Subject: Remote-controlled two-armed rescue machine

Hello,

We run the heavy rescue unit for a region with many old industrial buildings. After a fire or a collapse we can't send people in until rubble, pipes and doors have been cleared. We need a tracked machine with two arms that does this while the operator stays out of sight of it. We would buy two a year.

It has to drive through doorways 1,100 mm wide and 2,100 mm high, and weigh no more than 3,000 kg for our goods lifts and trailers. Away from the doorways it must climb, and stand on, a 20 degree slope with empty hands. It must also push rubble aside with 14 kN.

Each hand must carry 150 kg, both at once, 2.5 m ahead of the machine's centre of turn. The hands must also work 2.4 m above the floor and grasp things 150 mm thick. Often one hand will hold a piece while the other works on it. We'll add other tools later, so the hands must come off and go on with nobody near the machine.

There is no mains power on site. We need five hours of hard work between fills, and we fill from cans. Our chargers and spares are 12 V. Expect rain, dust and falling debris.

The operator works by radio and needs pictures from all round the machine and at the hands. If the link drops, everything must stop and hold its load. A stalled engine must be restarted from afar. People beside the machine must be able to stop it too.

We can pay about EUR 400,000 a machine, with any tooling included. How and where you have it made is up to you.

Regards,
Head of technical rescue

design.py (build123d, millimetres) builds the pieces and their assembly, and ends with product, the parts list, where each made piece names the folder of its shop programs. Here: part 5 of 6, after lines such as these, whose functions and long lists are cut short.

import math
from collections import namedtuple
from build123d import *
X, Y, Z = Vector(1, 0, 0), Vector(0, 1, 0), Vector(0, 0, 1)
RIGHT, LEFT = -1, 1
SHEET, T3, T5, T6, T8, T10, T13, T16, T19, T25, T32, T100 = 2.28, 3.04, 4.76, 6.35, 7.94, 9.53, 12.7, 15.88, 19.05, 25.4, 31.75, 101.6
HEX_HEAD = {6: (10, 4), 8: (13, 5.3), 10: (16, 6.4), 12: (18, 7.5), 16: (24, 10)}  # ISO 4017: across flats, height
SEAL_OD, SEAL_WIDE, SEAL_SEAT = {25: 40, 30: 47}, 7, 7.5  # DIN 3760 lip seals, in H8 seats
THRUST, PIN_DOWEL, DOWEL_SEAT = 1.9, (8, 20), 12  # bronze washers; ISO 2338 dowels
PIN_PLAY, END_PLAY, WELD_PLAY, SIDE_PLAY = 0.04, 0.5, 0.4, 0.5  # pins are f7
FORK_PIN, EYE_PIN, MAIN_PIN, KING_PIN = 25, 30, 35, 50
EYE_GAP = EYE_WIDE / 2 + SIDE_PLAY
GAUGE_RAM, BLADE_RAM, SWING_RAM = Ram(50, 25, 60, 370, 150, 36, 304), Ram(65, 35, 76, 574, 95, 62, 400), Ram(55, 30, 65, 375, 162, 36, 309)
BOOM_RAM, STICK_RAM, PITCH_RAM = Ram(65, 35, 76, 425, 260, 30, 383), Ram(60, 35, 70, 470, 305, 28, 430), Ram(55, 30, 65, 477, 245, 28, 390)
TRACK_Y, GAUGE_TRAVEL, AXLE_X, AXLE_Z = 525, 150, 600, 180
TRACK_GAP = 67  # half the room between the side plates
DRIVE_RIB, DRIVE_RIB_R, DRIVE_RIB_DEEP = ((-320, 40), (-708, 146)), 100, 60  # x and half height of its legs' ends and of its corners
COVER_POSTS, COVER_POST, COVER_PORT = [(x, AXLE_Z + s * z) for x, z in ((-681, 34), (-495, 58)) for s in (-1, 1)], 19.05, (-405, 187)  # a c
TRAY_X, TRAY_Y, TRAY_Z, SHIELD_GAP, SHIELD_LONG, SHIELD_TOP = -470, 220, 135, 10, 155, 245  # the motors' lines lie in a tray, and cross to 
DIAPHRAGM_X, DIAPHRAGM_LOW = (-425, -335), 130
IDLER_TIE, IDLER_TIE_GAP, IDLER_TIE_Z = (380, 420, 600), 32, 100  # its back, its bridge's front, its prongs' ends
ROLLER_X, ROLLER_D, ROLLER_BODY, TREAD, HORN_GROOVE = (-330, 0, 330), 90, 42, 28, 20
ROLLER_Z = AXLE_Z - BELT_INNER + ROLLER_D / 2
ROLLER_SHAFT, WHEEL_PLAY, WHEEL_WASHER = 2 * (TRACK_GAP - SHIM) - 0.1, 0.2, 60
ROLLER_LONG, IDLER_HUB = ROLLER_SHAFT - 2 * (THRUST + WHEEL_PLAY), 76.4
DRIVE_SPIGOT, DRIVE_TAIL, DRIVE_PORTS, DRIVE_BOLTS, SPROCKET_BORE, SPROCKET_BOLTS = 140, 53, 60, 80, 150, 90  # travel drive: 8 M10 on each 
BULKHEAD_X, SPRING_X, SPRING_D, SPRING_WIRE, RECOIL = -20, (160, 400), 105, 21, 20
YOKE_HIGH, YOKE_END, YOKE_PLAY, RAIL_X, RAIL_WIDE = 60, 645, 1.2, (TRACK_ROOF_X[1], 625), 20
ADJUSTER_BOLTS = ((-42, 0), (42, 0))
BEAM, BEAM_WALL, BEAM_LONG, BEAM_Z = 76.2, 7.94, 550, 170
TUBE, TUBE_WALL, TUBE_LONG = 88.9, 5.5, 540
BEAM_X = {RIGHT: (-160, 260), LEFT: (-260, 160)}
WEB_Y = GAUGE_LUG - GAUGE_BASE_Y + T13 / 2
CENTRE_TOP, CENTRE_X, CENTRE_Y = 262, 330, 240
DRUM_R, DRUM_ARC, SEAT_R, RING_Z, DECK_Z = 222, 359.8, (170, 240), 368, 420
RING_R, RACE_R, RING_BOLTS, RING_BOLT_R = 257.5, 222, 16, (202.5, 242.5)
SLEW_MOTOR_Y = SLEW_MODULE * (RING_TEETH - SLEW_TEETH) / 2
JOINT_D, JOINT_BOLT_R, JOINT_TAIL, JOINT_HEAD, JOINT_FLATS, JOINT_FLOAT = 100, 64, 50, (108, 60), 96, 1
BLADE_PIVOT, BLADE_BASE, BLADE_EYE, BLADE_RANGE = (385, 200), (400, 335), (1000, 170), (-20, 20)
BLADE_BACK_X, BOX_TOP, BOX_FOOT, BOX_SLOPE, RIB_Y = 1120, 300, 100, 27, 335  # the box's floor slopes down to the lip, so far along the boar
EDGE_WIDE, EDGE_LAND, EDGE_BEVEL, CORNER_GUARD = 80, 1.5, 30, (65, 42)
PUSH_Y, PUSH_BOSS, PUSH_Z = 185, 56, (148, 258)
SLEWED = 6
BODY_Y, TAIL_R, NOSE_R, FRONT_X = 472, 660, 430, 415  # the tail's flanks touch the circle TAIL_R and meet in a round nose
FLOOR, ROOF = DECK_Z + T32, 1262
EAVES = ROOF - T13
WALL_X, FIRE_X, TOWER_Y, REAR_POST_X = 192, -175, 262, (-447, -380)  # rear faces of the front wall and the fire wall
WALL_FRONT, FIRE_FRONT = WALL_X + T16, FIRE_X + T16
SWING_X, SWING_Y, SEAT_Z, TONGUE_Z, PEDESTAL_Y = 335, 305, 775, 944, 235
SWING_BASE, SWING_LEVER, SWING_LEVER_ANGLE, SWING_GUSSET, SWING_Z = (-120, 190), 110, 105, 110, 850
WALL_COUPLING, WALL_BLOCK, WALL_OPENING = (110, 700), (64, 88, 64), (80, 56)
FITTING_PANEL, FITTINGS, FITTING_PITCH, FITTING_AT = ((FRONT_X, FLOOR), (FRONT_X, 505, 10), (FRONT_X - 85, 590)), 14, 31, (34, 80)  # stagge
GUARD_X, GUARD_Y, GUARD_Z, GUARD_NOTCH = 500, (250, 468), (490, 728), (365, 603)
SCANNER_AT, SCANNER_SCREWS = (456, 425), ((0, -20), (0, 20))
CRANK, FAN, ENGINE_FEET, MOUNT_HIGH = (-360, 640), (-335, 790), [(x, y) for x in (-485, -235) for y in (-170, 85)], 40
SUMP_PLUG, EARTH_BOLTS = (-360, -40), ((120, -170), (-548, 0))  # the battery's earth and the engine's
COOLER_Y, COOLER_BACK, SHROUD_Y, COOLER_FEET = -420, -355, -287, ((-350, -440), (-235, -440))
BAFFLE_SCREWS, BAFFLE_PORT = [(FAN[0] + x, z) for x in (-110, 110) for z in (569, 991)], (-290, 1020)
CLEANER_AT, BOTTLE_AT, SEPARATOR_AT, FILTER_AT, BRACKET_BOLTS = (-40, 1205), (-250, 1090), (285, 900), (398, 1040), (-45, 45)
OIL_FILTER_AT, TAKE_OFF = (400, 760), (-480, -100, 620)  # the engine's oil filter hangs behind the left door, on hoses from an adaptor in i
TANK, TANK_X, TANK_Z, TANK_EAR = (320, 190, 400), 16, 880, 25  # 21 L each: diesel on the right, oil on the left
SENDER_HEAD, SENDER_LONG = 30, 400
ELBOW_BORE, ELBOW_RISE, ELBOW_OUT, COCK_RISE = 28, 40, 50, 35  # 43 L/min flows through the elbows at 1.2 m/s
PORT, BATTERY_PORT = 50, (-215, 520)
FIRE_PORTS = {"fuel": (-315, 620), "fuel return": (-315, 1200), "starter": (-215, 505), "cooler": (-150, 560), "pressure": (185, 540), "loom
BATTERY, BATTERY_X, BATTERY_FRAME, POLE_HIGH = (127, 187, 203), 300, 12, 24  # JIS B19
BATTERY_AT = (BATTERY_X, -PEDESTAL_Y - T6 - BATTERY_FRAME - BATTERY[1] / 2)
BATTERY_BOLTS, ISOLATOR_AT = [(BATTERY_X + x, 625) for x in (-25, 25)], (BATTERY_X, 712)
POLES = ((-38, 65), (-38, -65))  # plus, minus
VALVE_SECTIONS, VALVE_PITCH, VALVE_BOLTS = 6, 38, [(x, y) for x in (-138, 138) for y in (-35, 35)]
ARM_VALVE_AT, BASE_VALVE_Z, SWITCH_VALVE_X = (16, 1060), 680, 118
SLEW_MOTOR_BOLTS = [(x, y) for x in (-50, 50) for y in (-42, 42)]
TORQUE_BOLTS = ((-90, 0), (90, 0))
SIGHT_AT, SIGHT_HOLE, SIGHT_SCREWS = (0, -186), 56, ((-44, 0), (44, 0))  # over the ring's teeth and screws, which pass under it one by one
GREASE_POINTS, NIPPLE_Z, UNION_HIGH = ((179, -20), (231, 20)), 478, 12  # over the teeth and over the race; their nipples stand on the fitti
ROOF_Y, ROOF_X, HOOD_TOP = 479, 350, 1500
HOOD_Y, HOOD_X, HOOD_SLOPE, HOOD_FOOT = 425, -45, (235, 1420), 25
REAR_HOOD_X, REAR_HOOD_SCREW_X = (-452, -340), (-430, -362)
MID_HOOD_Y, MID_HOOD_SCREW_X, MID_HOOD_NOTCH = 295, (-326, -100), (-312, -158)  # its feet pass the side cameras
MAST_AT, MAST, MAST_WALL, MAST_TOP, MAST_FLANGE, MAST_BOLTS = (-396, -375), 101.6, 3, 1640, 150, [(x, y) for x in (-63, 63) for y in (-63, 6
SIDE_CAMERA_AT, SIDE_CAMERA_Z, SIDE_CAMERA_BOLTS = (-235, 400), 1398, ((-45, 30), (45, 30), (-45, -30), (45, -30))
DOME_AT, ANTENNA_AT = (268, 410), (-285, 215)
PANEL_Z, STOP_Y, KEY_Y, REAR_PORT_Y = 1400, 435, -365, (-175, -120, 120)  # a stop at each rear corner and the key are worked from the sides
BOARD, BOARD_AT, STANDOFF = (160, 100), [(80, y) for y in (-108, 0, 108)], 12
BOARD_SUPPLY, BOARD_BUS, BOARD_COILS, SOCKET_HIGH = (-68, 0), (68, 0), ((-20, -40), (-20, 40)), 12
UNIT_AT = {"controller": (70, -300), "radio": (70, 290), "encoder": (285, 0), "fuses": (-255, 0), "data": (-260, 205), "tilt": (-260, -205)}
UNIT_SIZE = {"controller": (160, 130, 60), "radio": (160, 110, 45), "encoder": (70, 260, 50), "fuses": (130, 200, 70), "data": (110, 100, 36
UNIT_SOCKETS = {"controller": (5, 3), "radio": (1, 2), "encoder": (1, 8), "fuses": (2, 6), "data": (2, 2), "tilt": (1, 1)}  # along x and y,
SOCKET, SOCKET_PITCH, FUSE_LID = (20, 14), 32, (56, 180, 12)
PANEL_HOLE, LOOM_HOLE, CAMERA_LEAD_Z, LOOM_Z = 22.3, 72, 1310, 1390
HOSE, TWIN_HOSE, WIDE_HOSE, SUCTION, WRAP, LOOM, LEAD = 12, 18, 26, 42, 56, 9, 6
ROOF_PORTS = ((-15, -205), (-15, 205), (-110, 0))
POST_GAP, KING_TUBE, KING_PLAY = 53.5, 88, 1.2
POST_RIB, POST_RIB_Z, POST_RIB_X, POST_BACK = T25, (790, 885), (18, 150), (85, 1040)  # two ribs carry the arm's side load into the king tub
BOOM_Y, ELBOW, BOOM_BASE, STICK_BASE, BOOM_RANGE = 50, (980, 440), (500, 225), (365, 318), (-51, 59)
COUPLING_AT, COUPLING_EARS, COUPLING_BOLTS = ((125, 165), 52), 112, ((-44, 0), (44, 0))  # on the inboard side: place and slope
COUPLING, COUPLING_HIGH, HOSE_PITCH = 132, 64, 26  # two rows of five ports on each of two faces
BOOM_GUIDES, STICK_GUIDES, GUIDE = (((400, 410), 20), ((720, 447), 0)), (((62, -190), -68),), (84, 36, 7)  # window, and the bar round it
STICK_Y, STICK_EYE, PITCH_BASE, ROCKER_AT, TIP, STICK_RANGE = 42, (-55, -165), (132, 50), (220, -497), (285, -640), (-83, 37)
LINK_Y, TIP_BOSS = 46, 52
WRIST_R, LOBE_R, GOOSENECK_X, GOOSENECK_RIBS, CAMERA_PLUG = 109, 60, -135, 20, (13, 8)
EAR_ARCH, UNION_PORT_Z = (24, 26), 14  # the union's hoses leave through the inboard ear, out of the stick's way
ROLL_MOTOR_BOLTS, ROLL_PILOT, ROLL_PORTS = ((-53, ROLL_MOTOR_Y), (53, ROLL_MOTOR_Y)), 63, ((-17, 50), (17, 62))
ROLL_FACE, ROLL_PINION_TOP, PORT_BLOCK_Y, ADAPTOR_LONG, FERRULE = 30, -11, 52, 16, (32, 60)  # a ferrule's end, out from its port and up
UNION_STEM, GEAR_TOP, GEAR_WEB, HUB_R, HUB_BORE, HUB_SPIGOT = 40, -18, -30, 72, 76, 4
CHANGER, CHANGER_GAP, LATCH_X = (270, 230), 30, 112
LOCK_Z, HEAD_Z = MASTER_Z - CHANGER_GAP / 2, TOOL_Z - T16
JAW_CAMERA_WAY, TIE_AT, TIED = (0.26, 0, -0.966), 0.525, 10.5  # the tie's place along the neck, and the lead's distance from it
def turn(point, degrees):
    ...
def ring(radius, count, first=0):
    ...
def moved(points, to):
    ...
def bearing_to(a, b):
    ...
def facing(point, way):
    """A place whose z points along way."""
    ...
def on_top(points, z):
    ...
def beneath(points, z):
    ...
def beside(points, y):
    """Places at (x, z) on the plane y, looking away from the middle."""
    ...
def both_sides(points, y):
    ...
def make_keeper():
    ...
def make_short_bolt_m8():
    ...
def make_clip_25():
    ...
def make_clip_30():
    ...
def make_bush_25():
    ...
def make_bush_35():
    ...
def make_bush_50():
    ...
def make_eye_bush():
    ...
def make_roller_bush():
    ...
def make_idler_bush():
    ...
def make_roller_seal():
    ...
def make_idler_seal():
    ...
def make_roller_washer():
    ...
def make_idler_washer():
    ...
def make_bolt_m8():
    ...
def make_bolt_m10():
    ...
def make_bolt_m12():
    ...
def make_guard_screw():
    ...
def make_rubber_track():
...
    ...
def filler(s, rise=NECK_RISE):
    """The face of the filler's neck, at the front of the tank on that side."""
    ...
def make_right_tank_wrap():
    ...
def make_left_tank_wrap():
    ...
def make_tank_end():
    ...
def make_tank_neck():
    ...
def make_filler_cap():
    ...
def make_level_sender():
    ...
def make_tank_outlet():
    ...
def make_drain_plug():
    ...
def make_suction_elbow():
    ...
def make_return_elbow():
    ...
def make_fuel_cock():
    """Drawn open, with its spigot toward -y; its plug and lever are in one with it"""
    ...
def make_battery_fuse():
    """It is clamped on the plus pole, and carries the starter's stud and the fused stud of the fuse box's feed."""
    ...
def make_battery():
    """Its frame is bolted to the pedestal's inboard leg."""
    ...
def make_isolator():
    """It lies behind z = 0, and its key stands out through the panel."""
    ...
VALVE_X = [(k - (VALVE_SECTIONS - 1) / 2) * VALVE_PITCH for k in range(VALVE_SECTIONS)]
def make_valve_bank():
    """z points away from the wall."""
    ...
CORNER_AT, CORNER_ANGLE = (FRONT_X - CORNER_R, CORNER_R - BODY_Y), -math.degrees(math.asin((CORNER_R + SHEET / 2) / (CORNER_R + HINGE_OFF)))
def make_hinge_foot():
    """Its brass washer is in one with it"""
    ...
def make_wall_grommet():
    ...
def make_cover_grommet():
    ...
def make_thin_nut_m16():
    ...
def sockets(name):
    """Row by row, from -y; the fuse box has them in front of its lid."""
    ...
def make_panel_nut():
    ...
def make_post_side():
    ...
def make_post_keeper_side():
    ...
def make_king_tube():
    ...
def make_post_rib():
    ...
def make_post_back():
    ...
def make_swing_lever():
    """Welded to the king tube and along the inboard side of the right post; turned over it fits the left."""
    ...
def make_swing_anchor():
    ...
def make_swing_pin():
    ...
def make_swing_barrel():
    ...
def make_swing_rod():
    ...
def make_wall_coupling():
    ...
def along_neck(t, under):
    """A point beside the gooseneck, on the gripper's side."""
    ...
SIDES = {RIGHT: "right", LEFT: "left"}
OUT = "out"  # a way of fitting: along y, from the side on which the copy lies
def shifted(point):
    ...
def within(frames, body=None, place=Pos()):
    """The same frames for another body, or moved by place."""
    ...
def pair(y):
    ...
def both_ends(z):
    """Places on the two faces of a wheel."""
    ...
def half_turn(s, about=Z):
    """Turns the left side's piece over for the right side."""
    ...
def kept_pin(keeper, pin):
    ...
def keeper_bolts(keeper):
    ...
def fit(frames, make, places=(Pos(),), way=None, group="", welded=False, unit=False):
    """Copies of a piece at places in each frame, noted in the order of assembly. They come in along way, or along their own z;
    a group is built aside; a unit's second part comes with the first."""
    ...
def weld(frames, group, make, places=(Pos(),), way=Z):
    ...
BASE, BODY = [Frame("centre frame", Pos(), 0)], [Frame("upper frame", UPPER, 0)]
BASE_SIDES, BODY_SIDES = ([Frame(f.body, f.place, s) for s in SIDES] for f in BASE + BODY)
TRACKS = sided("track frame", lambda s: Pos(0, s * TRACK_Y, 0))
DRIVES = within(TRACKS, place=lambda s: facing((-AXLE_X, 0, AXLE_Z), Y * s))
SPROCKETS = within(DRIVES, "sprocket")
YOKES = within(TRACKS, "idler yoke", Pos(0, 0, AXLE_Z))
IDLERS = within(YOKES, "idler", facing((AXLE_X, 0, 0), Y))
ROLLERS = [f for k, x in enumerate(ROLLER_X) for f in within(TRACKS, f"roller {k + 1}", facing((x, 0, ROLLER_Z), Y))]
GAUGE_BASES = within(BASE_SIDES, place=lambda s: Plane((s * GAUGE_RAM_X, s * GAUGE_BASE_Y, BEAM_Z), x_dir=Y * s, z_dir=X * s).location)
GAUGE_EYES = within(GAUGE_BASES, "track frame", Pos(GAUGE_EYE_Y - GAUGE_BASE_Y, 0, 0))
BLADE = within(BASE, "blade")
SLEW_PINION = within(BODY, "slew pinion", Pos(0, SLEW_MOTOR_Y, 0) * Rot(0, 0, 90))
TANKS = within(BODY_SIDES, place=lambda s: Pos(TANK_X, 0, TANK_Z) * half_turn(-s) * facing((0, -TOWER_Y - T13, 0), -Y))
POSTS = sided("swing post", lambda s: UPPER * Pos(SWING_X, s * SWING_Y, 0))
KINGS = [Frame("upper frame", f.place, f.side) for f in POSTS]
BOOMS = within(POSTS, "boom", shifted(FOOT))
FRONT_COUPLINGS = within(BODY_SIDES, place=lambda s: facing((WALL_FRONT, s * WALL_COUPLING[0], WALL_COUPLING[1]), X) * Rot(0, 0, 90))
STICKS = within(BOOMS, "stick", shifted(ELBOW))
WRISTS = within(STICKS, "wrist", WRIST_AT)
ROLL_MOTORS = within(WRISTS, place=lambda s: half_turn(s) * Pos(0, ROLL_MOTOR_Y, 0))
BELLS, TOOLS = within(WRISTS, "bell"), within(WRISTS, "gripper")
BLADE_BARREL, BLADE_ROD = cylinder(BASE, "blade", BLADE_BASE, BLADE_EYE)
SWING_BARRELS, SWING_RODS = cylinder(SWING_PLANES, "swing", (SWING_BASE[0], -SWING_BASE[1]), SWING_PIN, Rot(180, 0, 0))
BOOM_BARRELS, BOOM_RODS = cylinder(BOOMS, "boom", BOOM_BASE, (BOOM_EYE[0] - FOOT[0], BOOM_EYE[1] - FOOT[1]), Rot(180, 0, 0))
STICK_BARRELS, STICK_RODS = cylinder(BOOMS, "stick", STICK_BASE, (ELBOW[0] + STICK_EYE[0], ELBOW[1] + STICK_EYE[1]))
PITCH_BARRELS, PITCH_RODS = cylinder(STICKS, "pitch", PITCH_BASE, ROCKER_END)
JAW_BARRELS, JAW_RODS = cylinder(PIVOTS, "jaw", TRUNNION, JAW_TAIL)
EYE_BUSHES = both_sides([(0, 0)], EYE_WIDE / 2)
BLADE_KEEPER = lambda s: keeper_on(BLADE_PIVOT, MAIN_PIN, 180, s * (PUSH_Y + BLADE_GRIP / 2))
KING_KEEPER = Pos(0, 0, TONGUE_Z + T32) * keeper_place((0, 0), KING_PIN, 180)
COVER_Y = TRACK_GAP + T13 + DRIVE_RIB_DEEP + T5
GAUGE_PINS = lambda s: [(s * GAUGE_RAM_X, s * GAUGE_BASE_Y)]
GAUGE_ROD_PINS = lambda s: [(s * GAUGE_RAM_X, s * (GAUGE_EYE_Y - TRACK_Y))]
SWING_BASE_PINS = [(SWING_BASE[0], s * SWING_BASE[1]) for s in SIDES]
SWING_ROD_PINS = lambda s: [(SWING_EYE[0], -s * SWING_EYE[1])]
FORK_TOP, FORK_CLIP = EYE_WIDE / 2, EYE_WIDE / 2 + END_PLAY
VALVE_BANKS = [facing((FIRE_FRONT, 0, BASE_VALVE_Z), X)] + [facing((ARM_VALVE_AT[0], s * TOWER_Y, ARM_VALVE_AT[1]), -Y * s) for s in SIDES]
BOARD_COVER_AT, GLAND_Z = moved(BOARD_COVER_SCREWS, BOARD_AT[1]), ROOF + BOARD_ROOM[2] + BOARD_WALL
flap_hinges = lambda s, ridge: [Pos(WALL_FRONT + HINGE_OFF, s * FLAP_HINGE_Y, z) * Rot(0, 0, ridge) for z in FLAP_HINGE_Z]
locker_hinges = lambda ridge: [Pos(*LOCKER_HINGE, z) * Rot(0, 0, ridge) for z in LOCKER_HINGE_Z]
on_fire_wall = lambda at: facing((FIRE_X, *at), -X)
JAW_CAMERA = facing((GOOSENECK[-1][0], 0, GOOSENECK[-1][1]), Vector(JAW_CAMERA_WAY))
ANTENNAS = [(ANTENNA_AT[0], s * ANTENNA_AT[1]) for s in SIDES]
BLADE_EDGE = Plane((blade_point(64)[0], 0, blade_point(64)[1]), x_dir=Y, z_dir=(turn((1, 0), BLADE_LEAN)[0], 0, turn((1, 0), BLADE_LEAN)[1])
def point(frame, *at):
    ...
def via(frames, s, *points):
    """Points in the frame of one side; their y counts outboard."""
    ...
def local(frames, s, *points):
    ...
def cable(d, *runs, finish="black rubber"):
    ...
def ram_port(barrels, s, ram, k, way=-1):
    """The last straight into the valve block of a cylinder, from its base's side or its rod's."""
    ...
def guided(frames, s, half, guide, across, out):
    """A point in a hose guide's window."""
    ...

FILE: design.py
def arm_lines(s):
    body = lambda *points: via(BODY, s, *points)
    port_y, (wall_y, wall_z) = TOWER_Y - 98, WALL_COUPLING
    port = lambda k: (ARM_VALVE_AT[0] + VALVE_X[k // 2], ARM_VALVE_AT[1] + 22 * (-1) ** k) if k < 12 else (ARM_VALVE_AT[0] + SWITCH_VALVE_X, ARM_VALVE_AT[1])
    leave = lambda k: body((port(k)[0], port_y, port(k)[1]), (port(k)[0], port_y - 14, port(k)[1]), (port(k)[0] + 4, 95 - 16 * (k % 2 == 0), port(k)[1] - 75))
    coupling = lambda along, across, out: guided(BOOMS, s, BOOM_Y + T13, (moved([turn((along, 0), COUPLING_AT[1])], COUPLING_AT[0])[0], COUPLING_AT[1]), across, out)
    bow = lambda a, b: body(*[(x + a, y + b, z - a) for x, y, z in ((580, 142, 640), (745, 172, 655), (875, 190, 755), (915, 197, 895), (865, 202, 1040))])
    row_out = lambda row: COUPLING_HIGH / 2 + (row - 0.5) * HOSE_PITCH
    into_boom = lambda along, out: coupling(along / 3, -COUPLING / 2 - 130, out) + coupling(along, -COUPLING / 2, out)
    lines = [cable(WRAP, body((WALL_FRONT + WALL_BLOCK[2], wall_y, wall_z), (400, wall_y + 4, wall_z - 8)), bow(0, 0), into_boom(0, COUPLING_HIGH / 2), finish="#2a2b30 plastic")]
    for j, (k, fitting) in enumerate(zip((11, 10, 9, 8, 12, 7, 6), fitting_places()[FITTINGS // 2 :])):
        y, axis = fitting.position.Y, lambda *at: body(*[tuple((fitting * Pos(0, 0, z)).position) for z in at])
        lines.append(cable(HOSE, leave(k), body((112 + 6 * (j % 2), 14 + 14 * j, 800), (135, 16 + 20 * j, 580), (235, 16 + 23 * j, 492)), axis(-56, -24)))
        if j < 5:  # stick, pitch and tool lock: into the wrap
            a, b = turn((14, 0), 72 * j)
            lines.append(cable(HOSE, axis(64, 90), body((505, (y + 135) / 2, 650)), bow(a, b)[1:], into_boom((j - 2) * HOSE_PITCH, row_out(0))))
        else:  # boom
            out = 14 * (j - 5)
            rise = body((505, y + 6, 640), (600, 232 + out, 580), (725, 250 + out, 640), (715, 255 + out, 780), (630, 245 + out, 865)), via(BOOMS, s, (160, 10 - 12 * j, -170))
            lines.append(cable(HOSE, axis(64, 90), *rise, ram_port(BOOM_BARRELS, s, BOOM_RAM, j - 5, 1)))
    for k in (0, 2):  # roll and jaws
        lines.append(cable(TWIN_HOSE, leave(k)[:2], body((port(k)[0] + 10, 55 + 10 * k, 980), (20 + 10 * k, 60 + 10 * k, 780), *[(x, wall_y + HOSE_PITCH * (1 - k), wall_z) for x in (WALL_X - 40, WALL_FRONT)])))
    lines.append(cable(TWIN_HOSE, leave(4)[:2], body((-25, 85, 1030), (-60, 85, 935), (-20, 125, 862)), ram_port(SWING_BARRELS, s, SWING_RAM, 0.5)))
    for i in range(10):
        column, row = i // 2 - 2, i % 2
        across, out = 15 * column, 13 + 14 * row
        run = [p for x in (0, 50) for p in coupling(COUPLING / 2 + x, HOSE_PITCH * column, row_out(row))] + guided(BOOMS, s, BOOM_Y, BOOM_GUIDES[0], across, out)
        if i < 2:
            lines.append(cable(HOSE, run, via(BOOMS, s, (495, -72 - 14 * row, 385), (560, -70 - 8 * row, 266 - 14 * row)), ram_port(STICK_BARRELS, s, STICK_RAM, row if s == RIGHT else 1 - row)))
            continue
        r, y = 72 + 0.85 * across, -84 - 15 * row
        run += guided(BOOMS, s, BOOM_Y, BOOM_GUIDES[1], across, out) + via(BOOMS, s, (ELBOW[0] - 110, y, ELBOW[1] + r * 0.6)) + via(STICKS, s, (10, y, r), (r, y, -5))
        if i >= 8:
            lines.append(cable(HOSE, run, via(STICKS, s, (155, -66 - 12 * row, -110)), ram_port(PITCH_BARRELS, s, PITCH_RAM, row if s == RIGHT else 1 - row)))
            continue
        run += guided(STICKS, s, STICK_Y, STICK_GUIDES[0], across, out) + via(STICKS, s, (90 + across, -60 - 15 * row, -340))
        if i < 4:  # behind the stick to the roll motor
            (x, z), shift = ROLL_PORTS[row], 16 * row * s - 8 * s
            ferrule = local(ROLL_MOTORS, s, *[(x, PORT_BLOCK_Y + FERRULE[0], z + FERRULE[1] + up) for up in (10, 0)])
            loop = via(STICKS, s, (85 + shift / 2, -45, -395 - shift), (95 + shift / 2, 35, -420 - shift), (210 + shift / 2, 60, -420 - shift))
            lines.append(cable(HOSE, run, loop, ferrule))
        elif i < 7:  # across the pitch axis on the inboard side, and through the ear to the union
            x, y = 14 * (i - 5), -104 - 13 * (i - 4)
            union = via(WRISTS, s, (x - 15, y, 40), (x, -LINK_Y - T13, UNION_PORT_Z), (*turn((UNION_STEM / 2, 0), 35 * (i - 5) - 90), UNION_PORT_Z))
            lines.append(cable(HOSE, run, via(STICKS, s, (TIP[0] - 50, y, TIP[1] + 95)), union))
        else:  # across the pitch axis, and round the wrist plate's edge to the gooseneck
            plug = [tuple((JAW_CAMERA * Pos(CAMERA_PLUG[0], 0, -CAMERA_PLUG[1] - out)).position) for out in (10, 0)]
            neck = [along_neck(t, TIED) for t in (0.3, 0.42, TIE_AT, 0.65)] + [along_neck(0.8, TIED + 2), *plug]
            lines.append(cable(LEAD, run, via(STICKS, s, (TIP[0] - 35, -100, TIP[1] + 65)), via(WRISTS, s, (-80, -75, 30), (-100, -60, -10), (-135, -40, -60)), local(WRISTS, s, *neck)))
    for y in (-1, 1):
        bight = [(x, out * y, HEAD_Z - down) for x, out, down in ((20, 46, 14), (20, 39, 18), (-6, 21, 40), (-47, 33, 63), (-80, 43, 95))]  # over the sliding pin, and into the side of the check valves
        lines.append(cable(LOOM, local(TOOLS, s, *bight), local(JAW_BARRELS, s, (-2, 22 * y, 41), (1, 14 * y, 38))))
        lines.append(cable(LEAD, local(BELLS, s, *[(x * y, 0, LOCK_Z) for x in (22, 40, 80, LATCH_X - 14)])))
    return lines


def undercarriage_lines():
    under, foot = CENTRE_TOP - 25, CENTRE_DECK - JOINT_TAIL
    radial = lambda s, angle: via(BASE, s, *[(*turn((JOINT_D / 2 + out, 0), angle), under + 5) for out in (0, 22)])
    below = lambda s, x, y: via(BASE, s, (x, y, foot), (x * 1.1, y, foot - 5))
    motor = lambda s, *points: via(TRACKS, s, *[(x - AXLE_X, -TRACK_GAP - deep, AXLE_Z + z) for x, deep, z in points])
    port = lambda s, dx, dz: via(TRACKS, s, *[(COVER_PORT[0] + dx + x, -COVER_Y - y, COVER_PORT[1] + dz) for x, y in ((12, 45), (0, -2))])
    lines = []
    for s in SIDES:
        for k in (0, 1):
            route = via(BASE, s, (-130, 22 + 26 * k, under + 3), (-305, 30 + 22 * k, under), (-385 - 12 * k, 85 + 8 * k, 212 - 22 * k))
            lines.append(cable(HOSE, radial(s, 165 - 30 * k), route, port(s, -4, 14 - 28 * k), motor(s, *[(DRIVE_PORTS + x, DRIVE_TAIL - 8, 20 - 40 * k) for x in (75, 0)])))
        route = via(BASE, s, (-70, 82, under + 3), (-305, 82, under), (-372, 112, 212))
        lines.append(cable(LOOM, radial(s, 105), route, port(s, 14, 6), motor(s, *[(DRIVE_PORTS + x, DRIVE_TAIL - 8, 0) for x in (85, 0)])))  # case drain
        route = via(BASE, s, (-90, 66, under - 9), (-305, 68, under - 4), (-375, 105, 200))
        lines.append(cable(LEAD, below(s, -25, 28), route, port(s, -18, 0), motor(s, (120, 60, 8), (10, 60, 40), (-22, 54, 36), (-25, 40, 35))))  # encoder
        lines.append(cable(LOOM, below(s, 8 * s, -30), via(BASE, s, (9 * s, -15, 205)), ram_port(GAUGE_BASES, s, GAUGE_RAM, 0.5)))
        route = via(BASE, s, (300, 60, under), (370, 72, 226), (450, 110, 165), (545, 85, 160))  # its bight pays out as the blade rises
        lines.append(cable(HOSE, radial(s, 20), route, ram_port(BLADE_BARREL, s, BLADE_RAM, 0.5 + 0.5 * s)))
    return lines


def fire_port(name):
    """Through a grommet in the fire wall, into the engine bay."""
    return [(x, *FIRE_PORTS[name]) for x in (FIRE_FRONT + 10, FIRE_X - 10)]


def power_lines():
    body = lambda *points: local(BODY, LEFT, *points)
    base_port = lambda k, up=1: [(FIRE_FRONT + 98 + x, VALVE_X[k], BASE_VALVE_Z + 22 * up) for x in (0, 12)]
    on_neck = lambda s, x, up, *points: local(TANKS, s, *[tuple((neck(x, up) * Pos(*p)).position) for p in points])
    spigot = lambda x, up: on_neck(LEFT, x, up, *[(ELBOW_OUT + out, 0, ELBOW_RISE) for out in (0, 15)])
    core = lambda x, z: [(FAN[0] + x, COOLER_BACK + out, z) for out in (35, 0)]
    *work, drain = sorted(ring(40, 6, 30), key=lambda p: p[1])
    spindle = lambda at: [(*at, FLOOR + JOINT_HEAD[1] + z) for z in (30, 0)]
    pump_x, filter_x, can_x = CRANK[0] + 38, FIRE_X - 60, FIRE_X - 55
    lines = [cable(HOSE, body(*base_port(k), (x / 2 - 3, (y + 2 * VALVE_X[k]) / 3, 650), *spindle((x, y)))) for k, (x, y) in enumerate(work)]
    lines += [
        cable(HOSE, body(*base_port(5), (0, 140, 690), (0, 205, 650), (0, 208, 605), (0, 208, FLOOR + 135))),  # slew motor
        cable(LOOM, body(*spindle(drain)[::-1], (-20, 45, 800), (-50, 70, 1050), (-70, 150, 1200), (-74, 235, 1225), (-74, 290, 1222)), on_neck(LEFT, 1, 1, (0, 0, ELBOW_RISE + 42), (0, 0, ELBOW_RISE + 22))),  # case drains
        cable(SUCTION, spigot(-1, -1), body((-60, 352, 612), *fire_port("suction"), *[(pump_x + x, *FIRE_PORTS["suction"]) for x in (30, 0)])),
        cable(TWIN_HOSE, body((pump_x, 270, 600), (-290, 268, 598), (-235, 215, 560), *fire_port("pressure")[::-1], (-105, 145, 560), (-92, 119, 605), (-92, 118, BASE_VALVE_Z - 48))),  # pressure and load sensing
        cable(TWIN_HOSE, body((-92, -118, BASE_VALVE_Z - 48), (-92, -119, 605), (-112, -140, 567), *fire_port("cooler"), (-222, -200, 575), *core(107, 610))),  # return to the cooler
        cable(TWIN_HOSE, body(*core(-105, 955)[::-1], (-430, -260, 1010), (-380, -100, 1030), (-330, 150, 1035), (-255, 290, 1042), *[(filter_x, FILTER_AT[0] - y, 1042) for y in (60, 32)])),  # from the cooler to the filter
        cable(WIDE_HOSE, body((filter_x, FILTER_AT[0], FILTER_AT[1] + 25), (filter_x, FILTER_AT[0], 1075), (filter_x - 8, 362, 1132), *fire_port("oil return")[::-1]), spigot(1, 1)[::-1]),
        cable(LOOM, on_neck(RIGHT, -1, -1, (0, -35, COCK_RISE), (0, -52, COCK_RISE)), body((-110, -313, 620), *fire_port("fuel"), (-198, -270, 630), (-198, -200, 640), (-198, 200, 640), (-225, 275, 720), (can_x, SEPARATOR_AT[0], 770), (can_x, SEPARATOR_AT[0], 790))),  # fuel
        cable(LOOM, body((can_x, SEPARATOR_AT[0] - 30, 880), (can_x, 235, 880), (-205, 150, 850), (-215, 60, 795), (-215, 40, 790))),
        cable(LOOM, body((CRANK[0] + 122, -60, 810), (CRANK[0] + 122, -60, 830), (-205, -90, 930), (-250, -170, 1000), (-300, -230, 1100), (-265, -300, 1190), *fire_port("fuel return")[::-1], (-100, -318, 1192)), on_neck(RIGHT, -1, 1, (0, 0, 52), (0, 0, 34))),  # fuel return
        cable(WIDE_HOSE, body((CRANK[0] + 105, 92, 890), (CRANK[0] + 105, 110, 892), (-240, 185, 985), (-255, 120, 1112), (-255, 80, 1120))),  # intake air
        cable(WIDE_HOSE, body((CRANK[0], -200, 900), (CRANK[0], -230, 905), (CRANK[0], -275, 950), *core(-25, 958))),  # coolant
        cable(WIDE_HOSE, body((CRANK[0] + 50, -215, 575), (CRANK[0] + 50, -250, 577), *core(25, 610))),
        cable(TWIN_HOSE, body(TAKE_OFF, (TAKE_OFF[0] - 20, *TAKE_OFF[1:]), (-580, -20, 645), (-570, 85, 735), (-515, 175, 808), (-430, 270, 815), (-365, 365, 780), *[(FIRE_X - out, *OIL_FILTER_AT) for out in (115, 90)])),  # engine oil
        cable(LEAD, body((can_x, BOTTLE_AT[0], BOTTLE_AT[1] - 70), (can_x, BOTTLE_AT[0], 1005), (-265, -305, 1010), *[(BAFFLE_PORT[0], COOLER_BACK + y, BAFFLE_PORT[1]) for y in (12, -12)], (-300, COOLER_Y + 37, 1013), (FAN[0] + 22, COOLER_Y + 35, 1012))),
    ]
    for x, y in GREASE_POINTS:  # grease for the slew ring
        lines.append(cable(LEAD, body(*[(x + out, y, FLOOR + UNION_HIGH) for out in (14, 90)], *[(FRONT_X - deep, y, NIPPLE_Z) for deep in (40, 14)])))
    for s in SIDES:  # pressure and return for the arms' banks
        lines.append(cable(TWIN_HOSE, via(BODY, s, (-95, 119, BASE_VALVE_Z + 48), (-95, 120, 750), (-110, 135, 900), (-102, 190, 985), (-102, 200, ARM_VALVE_AT[1] - 48))))
    return lines


Socket = namedtuple("Socket", "unit number rise", defaults=[12])


def lead(d, *points, **finish):
    """A cable in the body. From a Socket it rises straight, and bends over toward its next point."""
    def arch(end, toward):
        if not isinstance(end, Socket):
            return [end]
        at, z = moved(sockets(end.unit), UNIT_AT[end.unit])[end.number], ROOF + UNIT_SIZE[end.unit][2] + SOCKET[1]
        return [(*at, z), (*at, z + end.rise), (*moved([turn((25, 0), bearing_to(at, toward))], at)[0], z + end.rise + 36)]

    return cable(d, local(BODY, LEFT, *arch(points[0], points[1]), *points[1:-1], *arch(points[-1], points[-2])[::-1]), **finish)


def looms():
    fuses, video, data, radio = (lambda k, unit=unit: Socket(unit, k) for unit in ("fuses", "encoder", "data", "radio"))
    control = lambda row, k: Socket("controller", UNIT_SOCKETS["controller"][0] * row + k, 62 - 25 * row)
    socket = lambda board, at, up=GLAND_Z + 33: [(*moved([at], BOARD_AT[board])[0], z) for z in (ROOF + STANDOFF + SOCKET_HIGH, up)]
    (plus, minus), pole_z = moved(POLES, BATTERY_AT), FLOOR + BATTERY[2] + POLE_HIGH
    stud = lambda x: [(ISOLATOR_AT[0] + x, -PEDESTAL_Y - T6 - y, ISOLATOR_AT[1]) for y in (48, 66)]
    wall = lambda y, z: [(x, BATTERY_PORT[0] + y, BATTERY_PORT[1] + z) for x in (WALL_FRONT + 6, WALL_X - 10)]
    earth = lambda k: [(*EARTH_BOLTS[k], FLOOR + z) for z in (25, HEX_HEAD[8][1])]
    through = lambda k, dx=0, dy=0: [(ROOF_PORTS[k][0] + dx, ROOF_PORTS[k][1] + dy, z) for z in (ROOF + 60, ROOF + 12, EAVES - 12)]
    hood = lambda y, z: [(HOOD_X + x, y, LOOM_Z + z) for x in (-20, 20)]
    rear = lambda k, z=0: [(REAR_HOOD_X[1] + x, REAR_PORT_Y[k], PANEL_Z + z) for x in (18, -4)]
    button = lambda y, z: [(REAR_HOOD_X[1] - 36, math.copysign(REAR_PORT_Y[2] + 40, y), PANEL_Z + z), (REAR_HOOD_X[1] - 24, y - math.copysign(90, y), PANEL_Z + z), (REAR_HOOD_X[1] - 22, y - math.copysign(25, y), PANEL_Z), *[(REAR_HOOD_X[0] + x, y, PANEL_Z) for x in (60, 47)]]
    starter = [(CRANK[0] - 125, y, 720) for y in (-70, -40)]
    lines = [
        lead(10, (*plus, pole_z + 2), (*plus, pole_z + 10), (236, -275, 688), (226, -260, 630), (227, -228, 545), *wall(0, -2), (60, -222, 503), *fire_port("starter"), (-300, -245, 515), (-425, -242, 530), (-478, -215, 600), (-488, -165, 695), *starter, finish="red plastic"),
        lead(10, (*minus, pole_z), (*minus, pole_z + 10), (295, -370, 708), *stud(11)[::-1]),
        lead(10, *stud(-11), (255, -322, 716), (220, -290, 670), (219, -250, 545), *wall(9, -12), (140, -180, 498), *earth(0)),  # battery earth
        lead(10, (CRANK[0] - 90, 0, 600), (CRANK[0] - 115, 0, 598), (-535, 0, 545), *earth(1), finish="copper"),  # engine earth strap
        lead(8, *[(plus[0] + 45, plus[1] - y, pole_z - 7) for y in (15, 28)], (262, -318, 682), (226, -302, 660), (223, -255, 585), *wall(-7, 12), (110, -190, 565), (20, -90, 780), (-90, -10, 1100), *through(2, 0, -8)[::-1], (-135, -12, 1385), fuses(5), finish="red plastic"),
        lead(LOOM, fuses(7), (-135, 14, 1385), *through(2, 0, 10), (-122, 110, 1130), (-128, 172, 1035), *fire_port("loom"), (-205, 130, 1005), (-225, -60, 980), (-235, -100, 850), (-235, -115, 830)),  # alternator, and the starter's and the fuel's solenoid
        lead(LEAD, fuses(0), *rear(1, -3.5), *button(-STOP_Y, -25)),
        lead(LEAD, fuses(2), *rear(1, 3.5), *button(KEY_Y, 15)),
        lead(LEAD, fuses(10), *rear(2), *button(STOP_Y, 0)),
        lead(LOOM, fuses(4), (-150, -20, 1412), *hood(-6, 24), (15, -70, 1435), (15, -230, 1445), control(0, 0)),  # the controller's supply, and its lines to the relays
        lead(LOOM, fuses(1), (-125, -40, 1400), *hood(-18, 16), (25, -90, 1425), (35, -230, 1435), control(0, 1)),  # supply of the sensors and the 3/2 valves
        lead(LEAD, control(1, 4), (135, -200, 1420), (120, 150, 1400), radio(0)),
        lead(LEAD, control(2, 4), (220, -190, 1390), video(0)),
        lead(LOOM, control(2, 0), *through(0, -12, -6), (-10, -110, 1150), (30, -30, 800), (0, 0, FLOOR + 90), (0, 0, FLOOR + 60)),  # slip ring
        lead(LEAD, control(2, 1), (-5, -215, 1375), *through(0, 0, 16), (-5, -90, 1160), (10, 120, 800), (0, SLEW_MOTOR_Y, FLOOR + 200), (0, SLEW_MOTOR_Y, FLOOR + 175)),  # slew encoder
        lead(LEAD, (*MAST_AT, MAST_TOP + T6), (*MAST_AT, HOOD_TOP - 20), (-395, -300, 1435), (-385, -215, 1410), *rear(0)[::-1], (-200, -130, 1425), *hood(-14, 26), (190, -20, 1400), video(3)),
        lead(LEAD, control(2, 3), (140, -160, 1395), *socket(0, BOARD_BUS)[::-1]),  # the valve drivers' bus
        lead(LEAD, video(4), (170, 25, 1405), *hood(22, -12)[::-1], (-170, 125, 1375), data(1)),  # video
        lead(LEAD, control(0, 3), (95, -200, 1445), (45, -40, 1405), *hood(6, -22)[::-1], (-130, 60, 1365), (-185, 185, 1365), data(3)),  # scans and states
        lead(LEAD, fuses(8), (-262, 125, 1385), data(0)),
        lead(8, fuses(6), (-150, 22, 1415), *hood(8, 24), (190, 45, 1410), video(5)),  # supply of the cameras and lamps
        lead(LEAD, Socket("tilt", 0), (-165, -125, 1365), (-110, -45, 1375), *hood(-22, -12), (45, -70, 1410), (65, -220, 1445), control(0, 2)),
        lead(LEAD, *[(*ANTENNAS[1], HOOD_TOP - z) for z in (14, 35)], *[(*moved(sockets("data"), UNIT_AT["data"])[2], ROOF + UNIT_SIZE["data"][2] + z) for z in (60, SOCKET[1])]),
        lead(LEAD, *[(*ANTENNAS[0], HOOD_TOP - z) for z in (14, 35)], (-235, -170, 1425), (-125, -40, 1380), *hood(-8, -22), (30, 70, 1400), (45, 220, 1385), radio(1)),
    ]
    for k, (_, y) in enumerate(BOARD_AT):
        supply = socket(k, BOARD_SUPPLY)
        lines.append(lead(8, fuses((3, 9, 11)[k]), (-125, 25 * k - 20, 1392), *hood(14 * k - 14, -2), *[(5, 0.6 * y, 1400)] * (k != 1), *supply[::-1]))
        if k:  # the bus goes on from board to board, under their cover
            before, here = (socket(n, BOARD_BUS, ROOF + 36) for n in (k - 1, k))
            lines.append(lead(LEAD, *before, (here[0][0], (before[0][1] + y) / 2, ROOF + 48), *here[::-1]))
        for n, at in enumerate(BOARD_COILS):
            s = (RIGHT, 2 * n - 1, LEFT)[k]
            down = through(s > 0, 12 * n * (k != 1), s * (-13 if k == 1 else 8))[1:]
            bank = [(-60, s * 140, 1180), *[(FIRE_FRONT + 45, s * VALVE_X[-1], BASE_VALVE_Z + z) for z in (220, 105)]] if k == 1 else [(ARM_VALVE_AT[0] + VALVE_X[2 + n], s * (TOWER_Y - 45), ARM_VALVE_AT[1] + z) for z in (125, 105)]
            lines.append(lead(8, *socket(k, at), (35, (y + at[1] + s * 195) / 2, 1385 + 10 * n), (-8, s * 192, 1345), *down, *bank))
    for s in SIDES:
        side = lambda *points: [(x, s * y, z) for x, y, z in points]
        across = lambda x, z: [(x, 130, z - 10), (x + 40, -150, z)] if s == LEFT else [(x, -232, z - 35)]  # from a port in the roof to the controller
        arm, scanner, level = (control(*at) for at in (((1, 2), (1, 3), (0, 4)) if s == LEFT else ((2, 2), (1, 0), (1, 1))))
        sender = [tuple((TANKS[s == LEFT].place * neck(-s, 1) * Pos(0, 0, z)).position.rotate(Axis.Z, -SLEWED)) for z in (SENDER_HEAD, SENDER_HEAD + 30)]
        lines += [
            lead(LOOM, *side(*[(x, WALL_COUPLING[0], WALL_COUPLING[1] + 12) for x in (WALL_FRONT, WALL_X - 10)], (150, 110, 780), (120, 60, 1000), (20, 120, 1170)), *through(s > 0, -10, s * 10)[::-1], *across(20, 1420), arm),
            lead(LEAD, *side(*[(SIDE_CAMERA_AT[0], y, CAMERA_LEAD_Z) for y in (SIDE_CAMERA_AT[1] - 30, MID_HOOD_Y - 15)], (-150, 190, 1345), (-110, 60, 1385)), *hood(s * 26, 2), *side((170, 70, 1395)), video(2 if s == RIGHT else 6)),
            lead(LEAD, *side(*[(SIDE_CAMERA_AT[0], SIDE_CAMERA_AT[1] - 70, SIDE_CAMERA_Z + z) for z in (72, 85, 100, 115)])),  # work lamp
            lead(LEAD, *side((*DOME_AT, EAVES + 12), (*DOME_AT, ROOF + 25), (262, 330, 1370), (260, 190, 1395)), video(1 if s == RIGHT else 7)),
            lead(LEAD, *side((SCANNER_AT[0], SCANNER_AT[1] - 39, 532), (SCANNER_AT[0], 360, 534), (445, 250, 640), (330, 215, 680), (240, 165, 600), (170, 155, 600), (165, 140, 800), (130, 70, 1050), (25, 130, 1180)), *through(s > 0, 0, s * -2)[::-1], *across(5, 1435), scanner),
            lead(LEAD, *sender, *side((75, 285, 1208), (25, 225, 1205)), *through(s > 0, 12, s * -6)[::-1], *across(35, 1445), level),
        ]
    return lines


def both(**values):
    return {f"{side} {name}": value for name, value in values.items() for side in SIDES.values()}


def in_neck(s, up, *at):
    """A point in the fitting of a tank's return, above, or of its outlet, below."""
    tank = TANKS[s == LEFT]
    return point(tank._replace(place=tank.place * neck(s if up > 0 else -1, up)), *at)


if __name__ == "__main__":
    assembly = Compound(children=[
        # Centre frame
        *weld(BASE, "", make_centre_top, [Pos(0, 0, CENTRE_TOP)]),  # Centre top
        *weld(BASE, "", make_centre_web, [half_turn(s) * Pos(0, WEB_Y, 0) for s in SIDES], -Z),  # Centre web
        *weld(BASE_SIDES, "", make_cylinder_lug, lambda s: [Pos(*GAUGE_PINS(s)[0], BEAM_Z) * Rot(0, 0, 90 * s)], -Z),  # Cylinder lug
        *weld(BASE, "", make_gauge_tube, [facing((x, -TUBE_LONG / 2, BEAM_Z), Y) for x in TUBE_X], Y),  # Gauge tube
        *weld(BASE, "", make_gauge_collar, [shifted(at) * p for at in TUBE_PAIRS for p in pair((TUBE_LONG - T13) / 2)], OUT),  # Gauge collar
        *weld(BASE, "", make_hose_tray, way=-Z),  # Hose tray
        *weld(BASE, "", make_blade_lug, pair(PUSH_Y - BLADE_LUG_Y) + pair(PUSH_Y + BLADE_LUG_Y), X),  # Blade lug
        *weld(BASE, "", make_blade_anchor, pair(EYE_GAP + T13 / 2), X),  # Blade anchor
        *weld(BASE, "", make_ring_drum, [Pos(0, 0, CENTRE_DECK)]),  # Ring drum
        *weld(BASE, "", make_ring_seat, [Pos(0, 0, RING_Z)]),  # Ring seat
        *fit(GAUGE_BASES, make_gauge_barrel, way=X),  # Gauge barrel
        *fit(GAUGE_EYES, make_gauge_rod, unit=True),  # Gauge rod
        *fit(BASE_SIDES, make_fork_pin, lambda s: beneath(GAUGE_PINS(s), BEAM_Z - FORK_TOP)),  # Fork pin
        *fit(BASE_SIDES, make_clip_25, lambda s: on_top(GAUGE_PINS(s), BEAM_Z + FORK_CLIP)),  # Clip 25
        # Side frames
        *weld(TRACKS, "track frame", make_track_inner_plate, lambda s: [Pos(0, -s * (TRACK_GAP + T13 / 2), 0)]),  # Track inner plate
        *weld(TRACKS, "track frame", make_drive_rib, lambda s: [Pos(0, -s * (TRACK_GAP + T13 + DRIVE_RIB_DEEP / 2), 0)], OUT),  # Drive rib
        *weld(TRACKS, "track frame", make_cover_post, lambda s: beside(COVER_POSTS, -s * (TRACK_GAP + T13)), None),  # Cover post
        *weld(TRACKS, "track frame", make_track_diaphragm, [Pos(x, 0, 0) for x in DIAPHRAGM_X]),  # Track diaphragm
        *weld(TRACKS, "track frame", make_spring_bulkhead, [Pos(BULKHEAD_X, 0, 0)]),  # Spring bulkhead
        *weld(TRACKS, "track frame", make_idler_tie, [Pos(0, 0, IDLER_TIE_Z)]),  # Idler tie
        *weld(TRACKS, "track frame", make_track_outer_plate, lambda s: [Pos(0, s * (TRACK_GAP + T10 / 2), 0)], OUT),  # Track outer plate
        *weld(TRACKS, "track frame", make_idler_rail, [Pos(0, y * (TRACK_GAP - RAIL_WIDE / 2), AXLE_Z + z * ((YOKE_HIGH + T10) / 2 + YOKE_PLAY)) for y in (-1, 1) for z in (-1, 1)], X),  # Idler rail
        *weld(TRACKS, "track frame", make_track_roof),  # Track roof
        *weld(TRACKS, "track frame", make_belt_slider),  # Belt slider
        *weld(TRACKS, "track frame", make_cylinder_lug, lambda s: [Pos(*GAUGE_ROD_PINS(s)[0], BEAM_Z) * Rot(0, 0, -90 * s)], OUT),  # Cylinder lug
        *weld(TRACKS, "track frame", make_gauge_beam, lambda s: [facing((x, -s * (TRACK_GAP + T13), BEAM_Z), -Y * s) for x in BEAM_X[s]], None),  # Gauge beam
        *fit(TRACKS, make_fork_pin, lambda s: on_top(GAUGE_ROD_PINS(s), BEAM_Z + FORK_TOP)),  # Fork pin
        *fit(TRACKS, make_clip_25, lambda s: beneath(GAUGE_ROD_PINS(s), BEAM_Z - FORK_CLIP)),  # Clip 25
        # Tensioners, rollers, drives and belts
        *weld(YOKES, "tensioner", make_yoke_bridge, [Pos(SPRING_X[1], 0, 0)]),  # Yoke bridge
        *weld(YOKES, "tensioner", make_yoke_arm, pair(YOKE_Y), X),  # Yoke arm
        *fit(within(YOKES, "track frame"), make_recoil_spring, [facing((SPRING_X[0], 0, 0), X)], -X, "tensioner"),  # Recoil spring
        *fit(within(YOKES, "track frame"), make_grease_cylinder, lambda s: [facing((BULKHEAD_X + T19, 0, 0), X) * half_turn(s)], -X, "tensioner"),  # Grease cylinder
        *fit(within(YOKES, "track frame"), make_recoil_bolt, [facing((SPRING_X[1] + T19, 0, 0), X)], group="tensioner"),  # Recoil bolt
        *fit(IDLERS, make_idler, group="tensioner/idler"),  # Idler
        *fit(IDLERS, make_idler_bush, both_ends(IDLER_HUB / 2 - SEAL_SEAT), group="tensioner/idler"),  # Idler bush

        *fit(IDLERS, make_idler_seal, both_ends(IDLER_HUB / 2 - SEAL_SEAT + SEAL_WIDE), group="tensioner/idler"),  # Idler seal
        *fit(YOKES, make_idler_washer, both_sides([(AXLE_X, 0)], YOKE_Y - T25 / 2), X, "tensioner"),  # Idler washer
        *fit(YOKES, make_idler_axle, beside([(AXLE_X, 0)], TRACK_GAP - YOKE_PLAY), group="tensioner"),  # Idler axle
        *fit(YOKES, make_axle_set_screw, [facing((AXLE_X + (30 - PIN_PLAY) / 2 + 25, y, 0), X) for y in (-YOKE_Y, YOKE_Y)], group="tensioner"),  # Axle set screw
        *fit(TRACKS, make_adjuster_bolt, [facing((BULKHEAD_X, y, AXLE_Z), -X) for y, _ in ADJUSTER_BOLTS]),  # Adjuster bolt
        *fit(ROLLERS, make_track_roller, group="roller"),  # Track roller
        *fit(ROLLERS, make_roller_bush, both_ends(ROLLER_LONG / 2 - SEAL_SEAT), group="roller"),  # Roller bush
        *fit(ROLLERS, make_roller_seal, both_ends(ROLLER_LONG / 2 - SEAL_SEAT + SEAL_WIDE), group="roller"),  # Roller seal
        *fit(within(ROLLERS, "track frame"), make_roller_shaft, [Pos(0, 0, ROLLER_SHAFT / 2)], group="roller"),  # Roller shaft
        *fit(within(ROLLERS, "track frame"), make_roller_washer, both_ends(ROLLER_SHAFT / 2), group="roller"),  # Roller washer
        *fit(TRACKS, make_roller_shim, both_sides([(x, ROLLER_Z) for x in ROLLER_X], TRACK_GAP), -Z),  # Roller shim
        *fit(TRACKS, make_bolt_m12, lambda s: beside([(x, ROLLER_Z) for x in ROLLER_X], s * (TRACK_GAP + T10)) + beside([(x, ROLLER_Z) for x in ROLLER_X], -s * (TRACK_GAP + T13))),  # Bolt M12
        *fit(DRIVES, make_travel_motor, group="final drive"),  # Travel motor
        *fit(SPROCKETS, make_travel_hub, group="final drive", unit=True),  # Travel hub
        *fit(SPROCKETS, make_sprocket, group="final drive"),  # Sprocket
        *fit(SPROCKETS, make_sprocket_screw, on_top(ring(SPROCKET_BOLTS, 8), T19 / 2), group="final drive"),  # Sprocket screw
        *fit(DRIVES, make_bolt_m10, beneath(ring(DRIVE_BOLTS, 8), -TRACK_GAP - T13)),  # Bolt M10
        *weld(TRACKS, "motor cover", make_motor_cover, lambda s: [Pos(0, -s * (COVER_Y - T5 / 2), 0)]),  # Motor cover
        *weld(TRACKS, "motor cover", make_hose_shield, lambda s: [Pos(0, -s * (COVER_Y + SHIELD_LONG / 2), 0)], OUT),  # Hose shield
        *fit(TRACKS, make_cover_grommet, lambda s: beside([COVER_PORT], -s * COVER_Y), group="motor cover"),  # Cover grommet
        *fit(TRACKS, make_short_bolt_m8, lambda s: beside(COVER_POSTS, -s * COVER_Y)),  # Short bolt M8
        *fit(TRACKS, make_rubber_track, [Pos(0, 0, AXLE_Z)]),  # Rubber track
        # Blade
        *weld(BLADE, "blade", make_blade_back),  # Blade back
        *weld(BLADE, "blade", make_blade_rib, pair(EYE_GAP + T13 / 2) + pair(PUSH_Y) + pair(RIB_Y), X),  # Blade rib
        *weld(BLADE, "blade", make_blade_board, way=X),  # Blade board
        *weld(BLADE, "blade", make_cutting_edge, [BLADE_EDGE], None),  # Cutting edge
        *weld(BLADE, "blade", make_blade_end, pair((BOARD_WIDE + T10) / 2), OUT),  # Blade end
        *weld(BLADE, "blade", make_corner_guard, pair((BOARD_WIDE - CORNER_GUARD[0]) / 2), X),  # Corner guard
        *weld(BLADE, "blade", make_blade_rod_lug, pair(EYE_GAP + T13 / 2), -X),  # Blade rod lug
        *weld(BLADE, "blade", make_push_arm, pair(PUSH_Y), -X),  # Push arm
        *weld(BLADE, "blade", make_push_arm_boss, both_sides([BLADE_PIVOT], PUSH_Y + PUSH_BOSS / 2), None),  # Push arm boss
        *fit(BLADE, make_bush_35, [p * q for p in both_sides([BLADE_PIVOT], PUSH_Y + PUSH_BOSS / 2) for q in (Pos(), facing((0, 0, -PUSH_BOSS), -Z))], group="blade"),  # Bush 35
        *fit(BASE_SIDES, make_blade_pin, lambda s: [kept_pin(BLADE_KEEPER(s), MAIN_PIN)]),  # Blade pin
        *fit(BASE_SIDES, make_keeper, lambda s: [BLADE_KEEPER(s)], Z),  # Keeper
        *fit(BASE_SIDES, make_short_bolt_m8, lambda s: keeper_bolts(BLADE_KEEPER(s))),  # Short bolt M8
        *fit(BLADE_BARREL, make_blade_barrel, group="blade cylinder"),  # Blade barrel
        *fit(BLADE_ROD, make_blade_rod, group="blade cylinder", unit=True),  # Blade rod
        *fit(BLADE_BARREL, make_eye_bush, EYE_BUSHES, group="blade cylinder"),  # Eye bush
        *fit(BLADE_ROD, make_eye_bush, EYE_BUSHES, group="blade cylinder"),  # Eye bush
        *fit(BASE, make_lug_pin, beside([BLADE_BASE], -EYE_GAP - T13)),  # Lug pin
        *fit(BASE, make_clip_30, beside([BLADE_BASE], EYE_GAP + T13 + END_PLAY)),  # Clip 30
        *fit(BLADE, make_lug_pin, beside([BLADE_EYE], -EYE_GAP - T13)),  # Lug pin
        *fit(BLADE, make_clip_30, beside([BLADE_EYE], EYE_GAP + T13 + END_PLAY)),  # Clip 30
        *fit(BLADE_BARREL, make_cylinder_guard),  # Cylinder guard
        *fit(BLADE_BARREL, make_short_bolt_m8, [p * Pos(0, 0, T3) for p in GUARD_PAD_PLACES]),  # Short bolt M8
        # Slew ring and rotary joint
        *fit(BASE, make_rotary_joint_housing, [Pos(0, 0, CENTRE_DECK)]),  # Rotary joint housing
        *fit(BODY, make_rotary_joint_spindle, [Pos(0, 0, CENTRE_DECK)], unit=True),  # Rotary joint spindle
        *fit(BASE, make_bolt_m10, on_top(ring(JOINT_BOLT_R, 4, 45), CENTRE_DECK + T13)),  # Bolt M10
        *fit(BASE, make_slew_inner_ring, [Pos(0, 0, RING_Z)]),  # Slew inner ring
        *fit(BODY, make_slew_outer_ring, [Pos(0, 0, RING_Z)], unit=True),  # Slew outer ring
        *fit(BASE, make_ring_screw, on_top(ring(RING_BOLT_R[0], RING_BOLTS), RING_Z + 35)),  # Ring screw
        # Upper frame
        *weld(BODY, "upper frame", make_deck),  # Deck
        *weld(BODY, "upper frame", make_front_wall),  # Front wall
        *weld(BODY, "upper frame", make_fire_wall),  # Fire wall
        *weld(BODY, "upper frame", make_swing_anchor, on_top(SWING_BASE_PINS, SWING_Z)),  # Swing anchor
        *weld(BODY, "upper frame", make_tower_web, pair(TOWER_Y + T13 / 2)),  # Tower web
        *weld(BODY, "upper frame", make_rear_post, pair(BODY_Y - T13 / 2)),  # Rear post
        *weld(BODY, "upper frame", make_battery_pedestal),  # Battery pedestal
        *weld(BODY, "upper frame", make_pedestal, [Pos(0, PEDESTAL_Y + PEDESTAL_HALF, FLOOR + PEDESTAL_HIGH / 2)]),  # Pedestal
        *weld(BODY, "upper frame", make_fitting_panel),  # Fitting panel
        *weld(BODY, "upper frame", make_post_seat, [Pos(SWING_X, s * SWING_Y, SEAT_Z - T25 / 2) * half_turn(s, X) for s in SIDES]),  # Post seat
        *weld(BODY, "upper frame", make_post_tongue, on_top([(SWING_X, s * SWING_Y) for s in SIDES], TONGUE_Z), X),  # Post tongue
        *weld(BODY, "upper frame", make_right_front_guard, way=X),  # Right front guard
        *weld(BODY, "upper frame", make_left_front_guard, way=X),  # Left front guard
        *weld(BODY, "upper frame", make_hinge_foot, flap_hinges(RIGHT, 180) + flap_hinges(LEFT, 180), X),  # Hinge foot
        *weld(BODY, "upper frame", make_hinge_foot, locker_hinges(CORNER_ANGLE + 180), -Y),  # Hinge foot
        *fit(BODY, make_bush_25, on_top(SWING_BASE_PINS, SWING_Z + 12.5), group="upper frame"),  # Bush 25
        *fit(BODY, make_ring_bolt, on_top(DECK_BOLTS, FLOOR)),  # Ring bolt
        *fit(BODY, make_torque_plate, [Pos(0, 0, FLOOR)]),  # Torque plate
        *fit(BODY, make_bolt_m8, on_top(TORQUE_BOLTS, FLOOR + T6)),  # Bolt M8
        *fit(BODY, make_sight_cover, [Pos(*SIGHT_AT, FLOOR)]),  # Sight cover
        *fit(BODY, make_short_bolt_m8, on_top(moved(SIGHT_SCREWS, SIGHT_AT), FLOOR + T5)),  # Short bolt M8
        *fit(BODY, make_grease_elbow, on_top(GREASE_POINTS, FLOOR)),  # Grease elbow
        *fit(BODY, make_grease_nipple, NIPPLES),  # Grease nipple
        *fit(BODY, make_slew_motor, [Pos(0, SLEW_MOTOR_Y, FLOOR)], group="slew drive"),  # Slew motor
        *fit(SLEW_PINION, make_slew_shaft, [Pos(0, 0, FLOOR)], group="slew drive", unit=True),  # Slew shaft
        *fit(SLEW_PINION, make_slew_pinion, [Pos(0, 0, SLEW_PINION_Z)], -Z, "slew drive"),  # Slew pinion
        *fit(SLEW_PINION, make_slew_pinion_washer, beneath([(0, 0)], SLEW_PINION_Z), group="slew drive"),  # Slew pinion washer
        *fit(SLEW_PINION, make_bolt_m8, beneath([(0, 0)], SLEW_PINION_Z - T3), group="slew drive"),  # Bolt M8
        *fit(BODY, make_slew_motor_bolt, on_top(moved(SLEW_MOTOR_BOLTS, (0, SLEW_MOTOR_Y)), FLOOR + 14)),  # Slew motor bolt
        *fit(BODY, make_short_bolt_m8, on_top(EARTH_BOLTS, FLOOR)),  # Short bolt M8
        *fit(BODY, make_wall_grommet, [facing((WALL_FRONT, *BATTERY_PORT), X), *(on_fire_wall(at) for at in FIRE_PORTS.values())]),  # Wall grommet
        *fit(BODY, make_hose_fitting, fitting_places()),  # Hose fitting
        *fit(BODY, make_thin_nut_m16, [p * facing((0, 0, -T6), -Z) for p in fitting_places()]),  # Thin nut M16
        *fit(BODY, make_isolator, inboard_leg([ISOLATOR_AT], T6), -Y),  # Isolator
        *fit(BODY, make_panel_nut, inboard_leg([ISOLATOR_AT], -6)),  # Panel nut
        *fit(BODY, make_battery, [Pos(*BATTERY_AT, FLOOR)], group="battery"),  # Battery
        *fit(BODY, make_battery_fuse, on_top(moved(POLES[:1], BATTERY_AT), FLOOR + BATTERY[2] + POLE_HIGH - 18), group="battery"),  # Battery fuse
        *fit(BODY, make_short_bolt_m8, inboard_leg(BATTERY_BOLTS)),  # Short bolt M8
        *fit(FRONT_COUPLINGS, make_wall_coupling),  # Wall coupling
        *fit(FRONT_COUPLINGS, make_bolt_m8, on_top(COUPLING_BOLTS, 14)),  # Bolt M8
        *fit(BODY, make_laser_scanner, on_top([(SCANNER_AT[0], s * SCANNER_AT[1]) for s in SIDES], GUARD_Z[0] + T6), OUT),  # Laser scanner
        *fit(BODY, make_guard_screw, beneath([(x, s * y) for s in SIDES for x, y in moved(SCANNER_SCREWS, SCANNER_AT)], GUARD_Z[0])),  # Guard screw
        # Swing posts
        *fit(SWING_BARRELS, make_swing_barrel, way=X),  # Swing barrel
        *fit(SWING_RODS, make_swing_rod, unit=True),  # Swing rod
        *fit(SWING_BARRELS, make_swing_pin, lambda s: beside([(0, 0)], -s * FORK_TOP)),  # Swing pin
        *fit(SWING_BARRELS, make_clip_25, lambda s: beside([(0, 0)], s * FORK_CLIP)),  # Clip 25
        *fit(KINGS, make_thrust_washer, [Pos(0, 0, SEAT_Z + THRUST)], X),  # Thrust washer
        *weld(POSTS, "post", make_king_tube, [Pos(0, 0, TONGUE_Z - KING_PLAY)]),  # King tube
        *weld(POSTS, "post", make_post_rib, [Pos(0, 0, z) for z in POST_RIB_Z], X),  # Post rib
        *weld(POSTS, "post", make_post_back),  # Post back
        *weld(POSTS, "post", make_post_side, pair(POST_GAP + T13 / 2)[1:], X),  # Post side
        *weld(POSTS, "post", make_post_keeper_side, pair(POST_GAP + T13 / 2)[:1], X),  # Post keeper side
        *weld(POSTS, "post", make_swing_lever, lambda s: [Pos(0, 0, SWING_Z) * half_turn(-s, X)], lambda s: Vector(-0.6, -s * 0.8, 0)),  # Swing lever
        *fit(POSTS, make_bush_50, [Pos(0, 0, TONGUE_Z - KING_PLAY), *beneath([(0, 0)], SEAT_Z + THRUST)], group="post"),  # Bush 50
        *fit(POSTS, make_bush_25, lambda s: on_top(SWING_ROD_PINS(s), SWING_Z + 12.5), group="post"),  # Bush 25
        *fit(KINGS, make_king_pin, [kept_pin(KING_KEEPER, KING_PIN)]),  # King pin
        *fit(KINGS, make_keeper, [KING_KEEPER], -X),  # Keeper
        *fit(KINGS, make_short_bolt_m8, keeper_bolts(KING_KEEPER)),  # Short bolt M8
        *fit(SWING_RODS, make_swing_pin, lambda s: beside([(0, 0)], -s * FORK_TOP)),  # Swing pin
        *fit(SWING_RODS, make_clip_25, lambda s: beside([(0, 0)], s * FORK_CLIP)),  # Clip 25
        # Valves, tanks, engine bay
        *fit(BODY, make_valve_bank, VALVE_BANKS[:1], Z),  # Valve bank
        *fit(BODY, make_valve_bank, VALVE_BANKS[1:]),  # Valve bank
        *fit(BODY, make_bolt_m8, [bank * p for bank in VALVE_BANKS for p in on_top(VALVE_BOLTS, 14)]),  # Bolt M8
        *weld(TANKS[:1], "tank", make_right_tank_wrap),  # Right tank wrap
        *weld(TANKS[1:], "tank", make_left_tank_wrap),  # Left tank wrap
        *weld(TANKS, "tank", make_tank_end, [Pos(x * (TANK[0] - T3) / 2, 0, 0) for x in (-1, 1)], -Z),  # Tank end
        *weld(TANKS, "tank", make_tank_neck, lambda s: [filler(s), *(neck(x, up) for x in (-1, 1) for up in (-1, 1))], None),  # Tank neck
        *weld(TANKS, "tank", make_tank_back, way=-Z),  # Tank back
        *fit(TANKS, make_filler_cap, lambda s: [filler(s)], group="tank"),  # Filler cap
        *fit(TANKS, make_level_sender, lambda s: [neck(-s, 1)], group="tank"),  # Level sender
        *fit(TANKS, make_drain_plug, [neck(1, -1)], group="tank"),  # Drain plug
        *fit(TANKS[:1], make_fuel_cock, [neck(-1, -1)], group="tank"),  # Fuel cock
        *fit(TANKS[1:], make_suction_elbow, [neck(-1, -1)], group="tank"),  # Suction elbow
        *fit(TANKS[:1], make_tank_outlet, [neck(-1, 1)], group="tank"),  # Tank outlet
        *fit(TANKS[1:], make_return_elbow, [neck(1, 1)], group="tank"),  # Return elbow
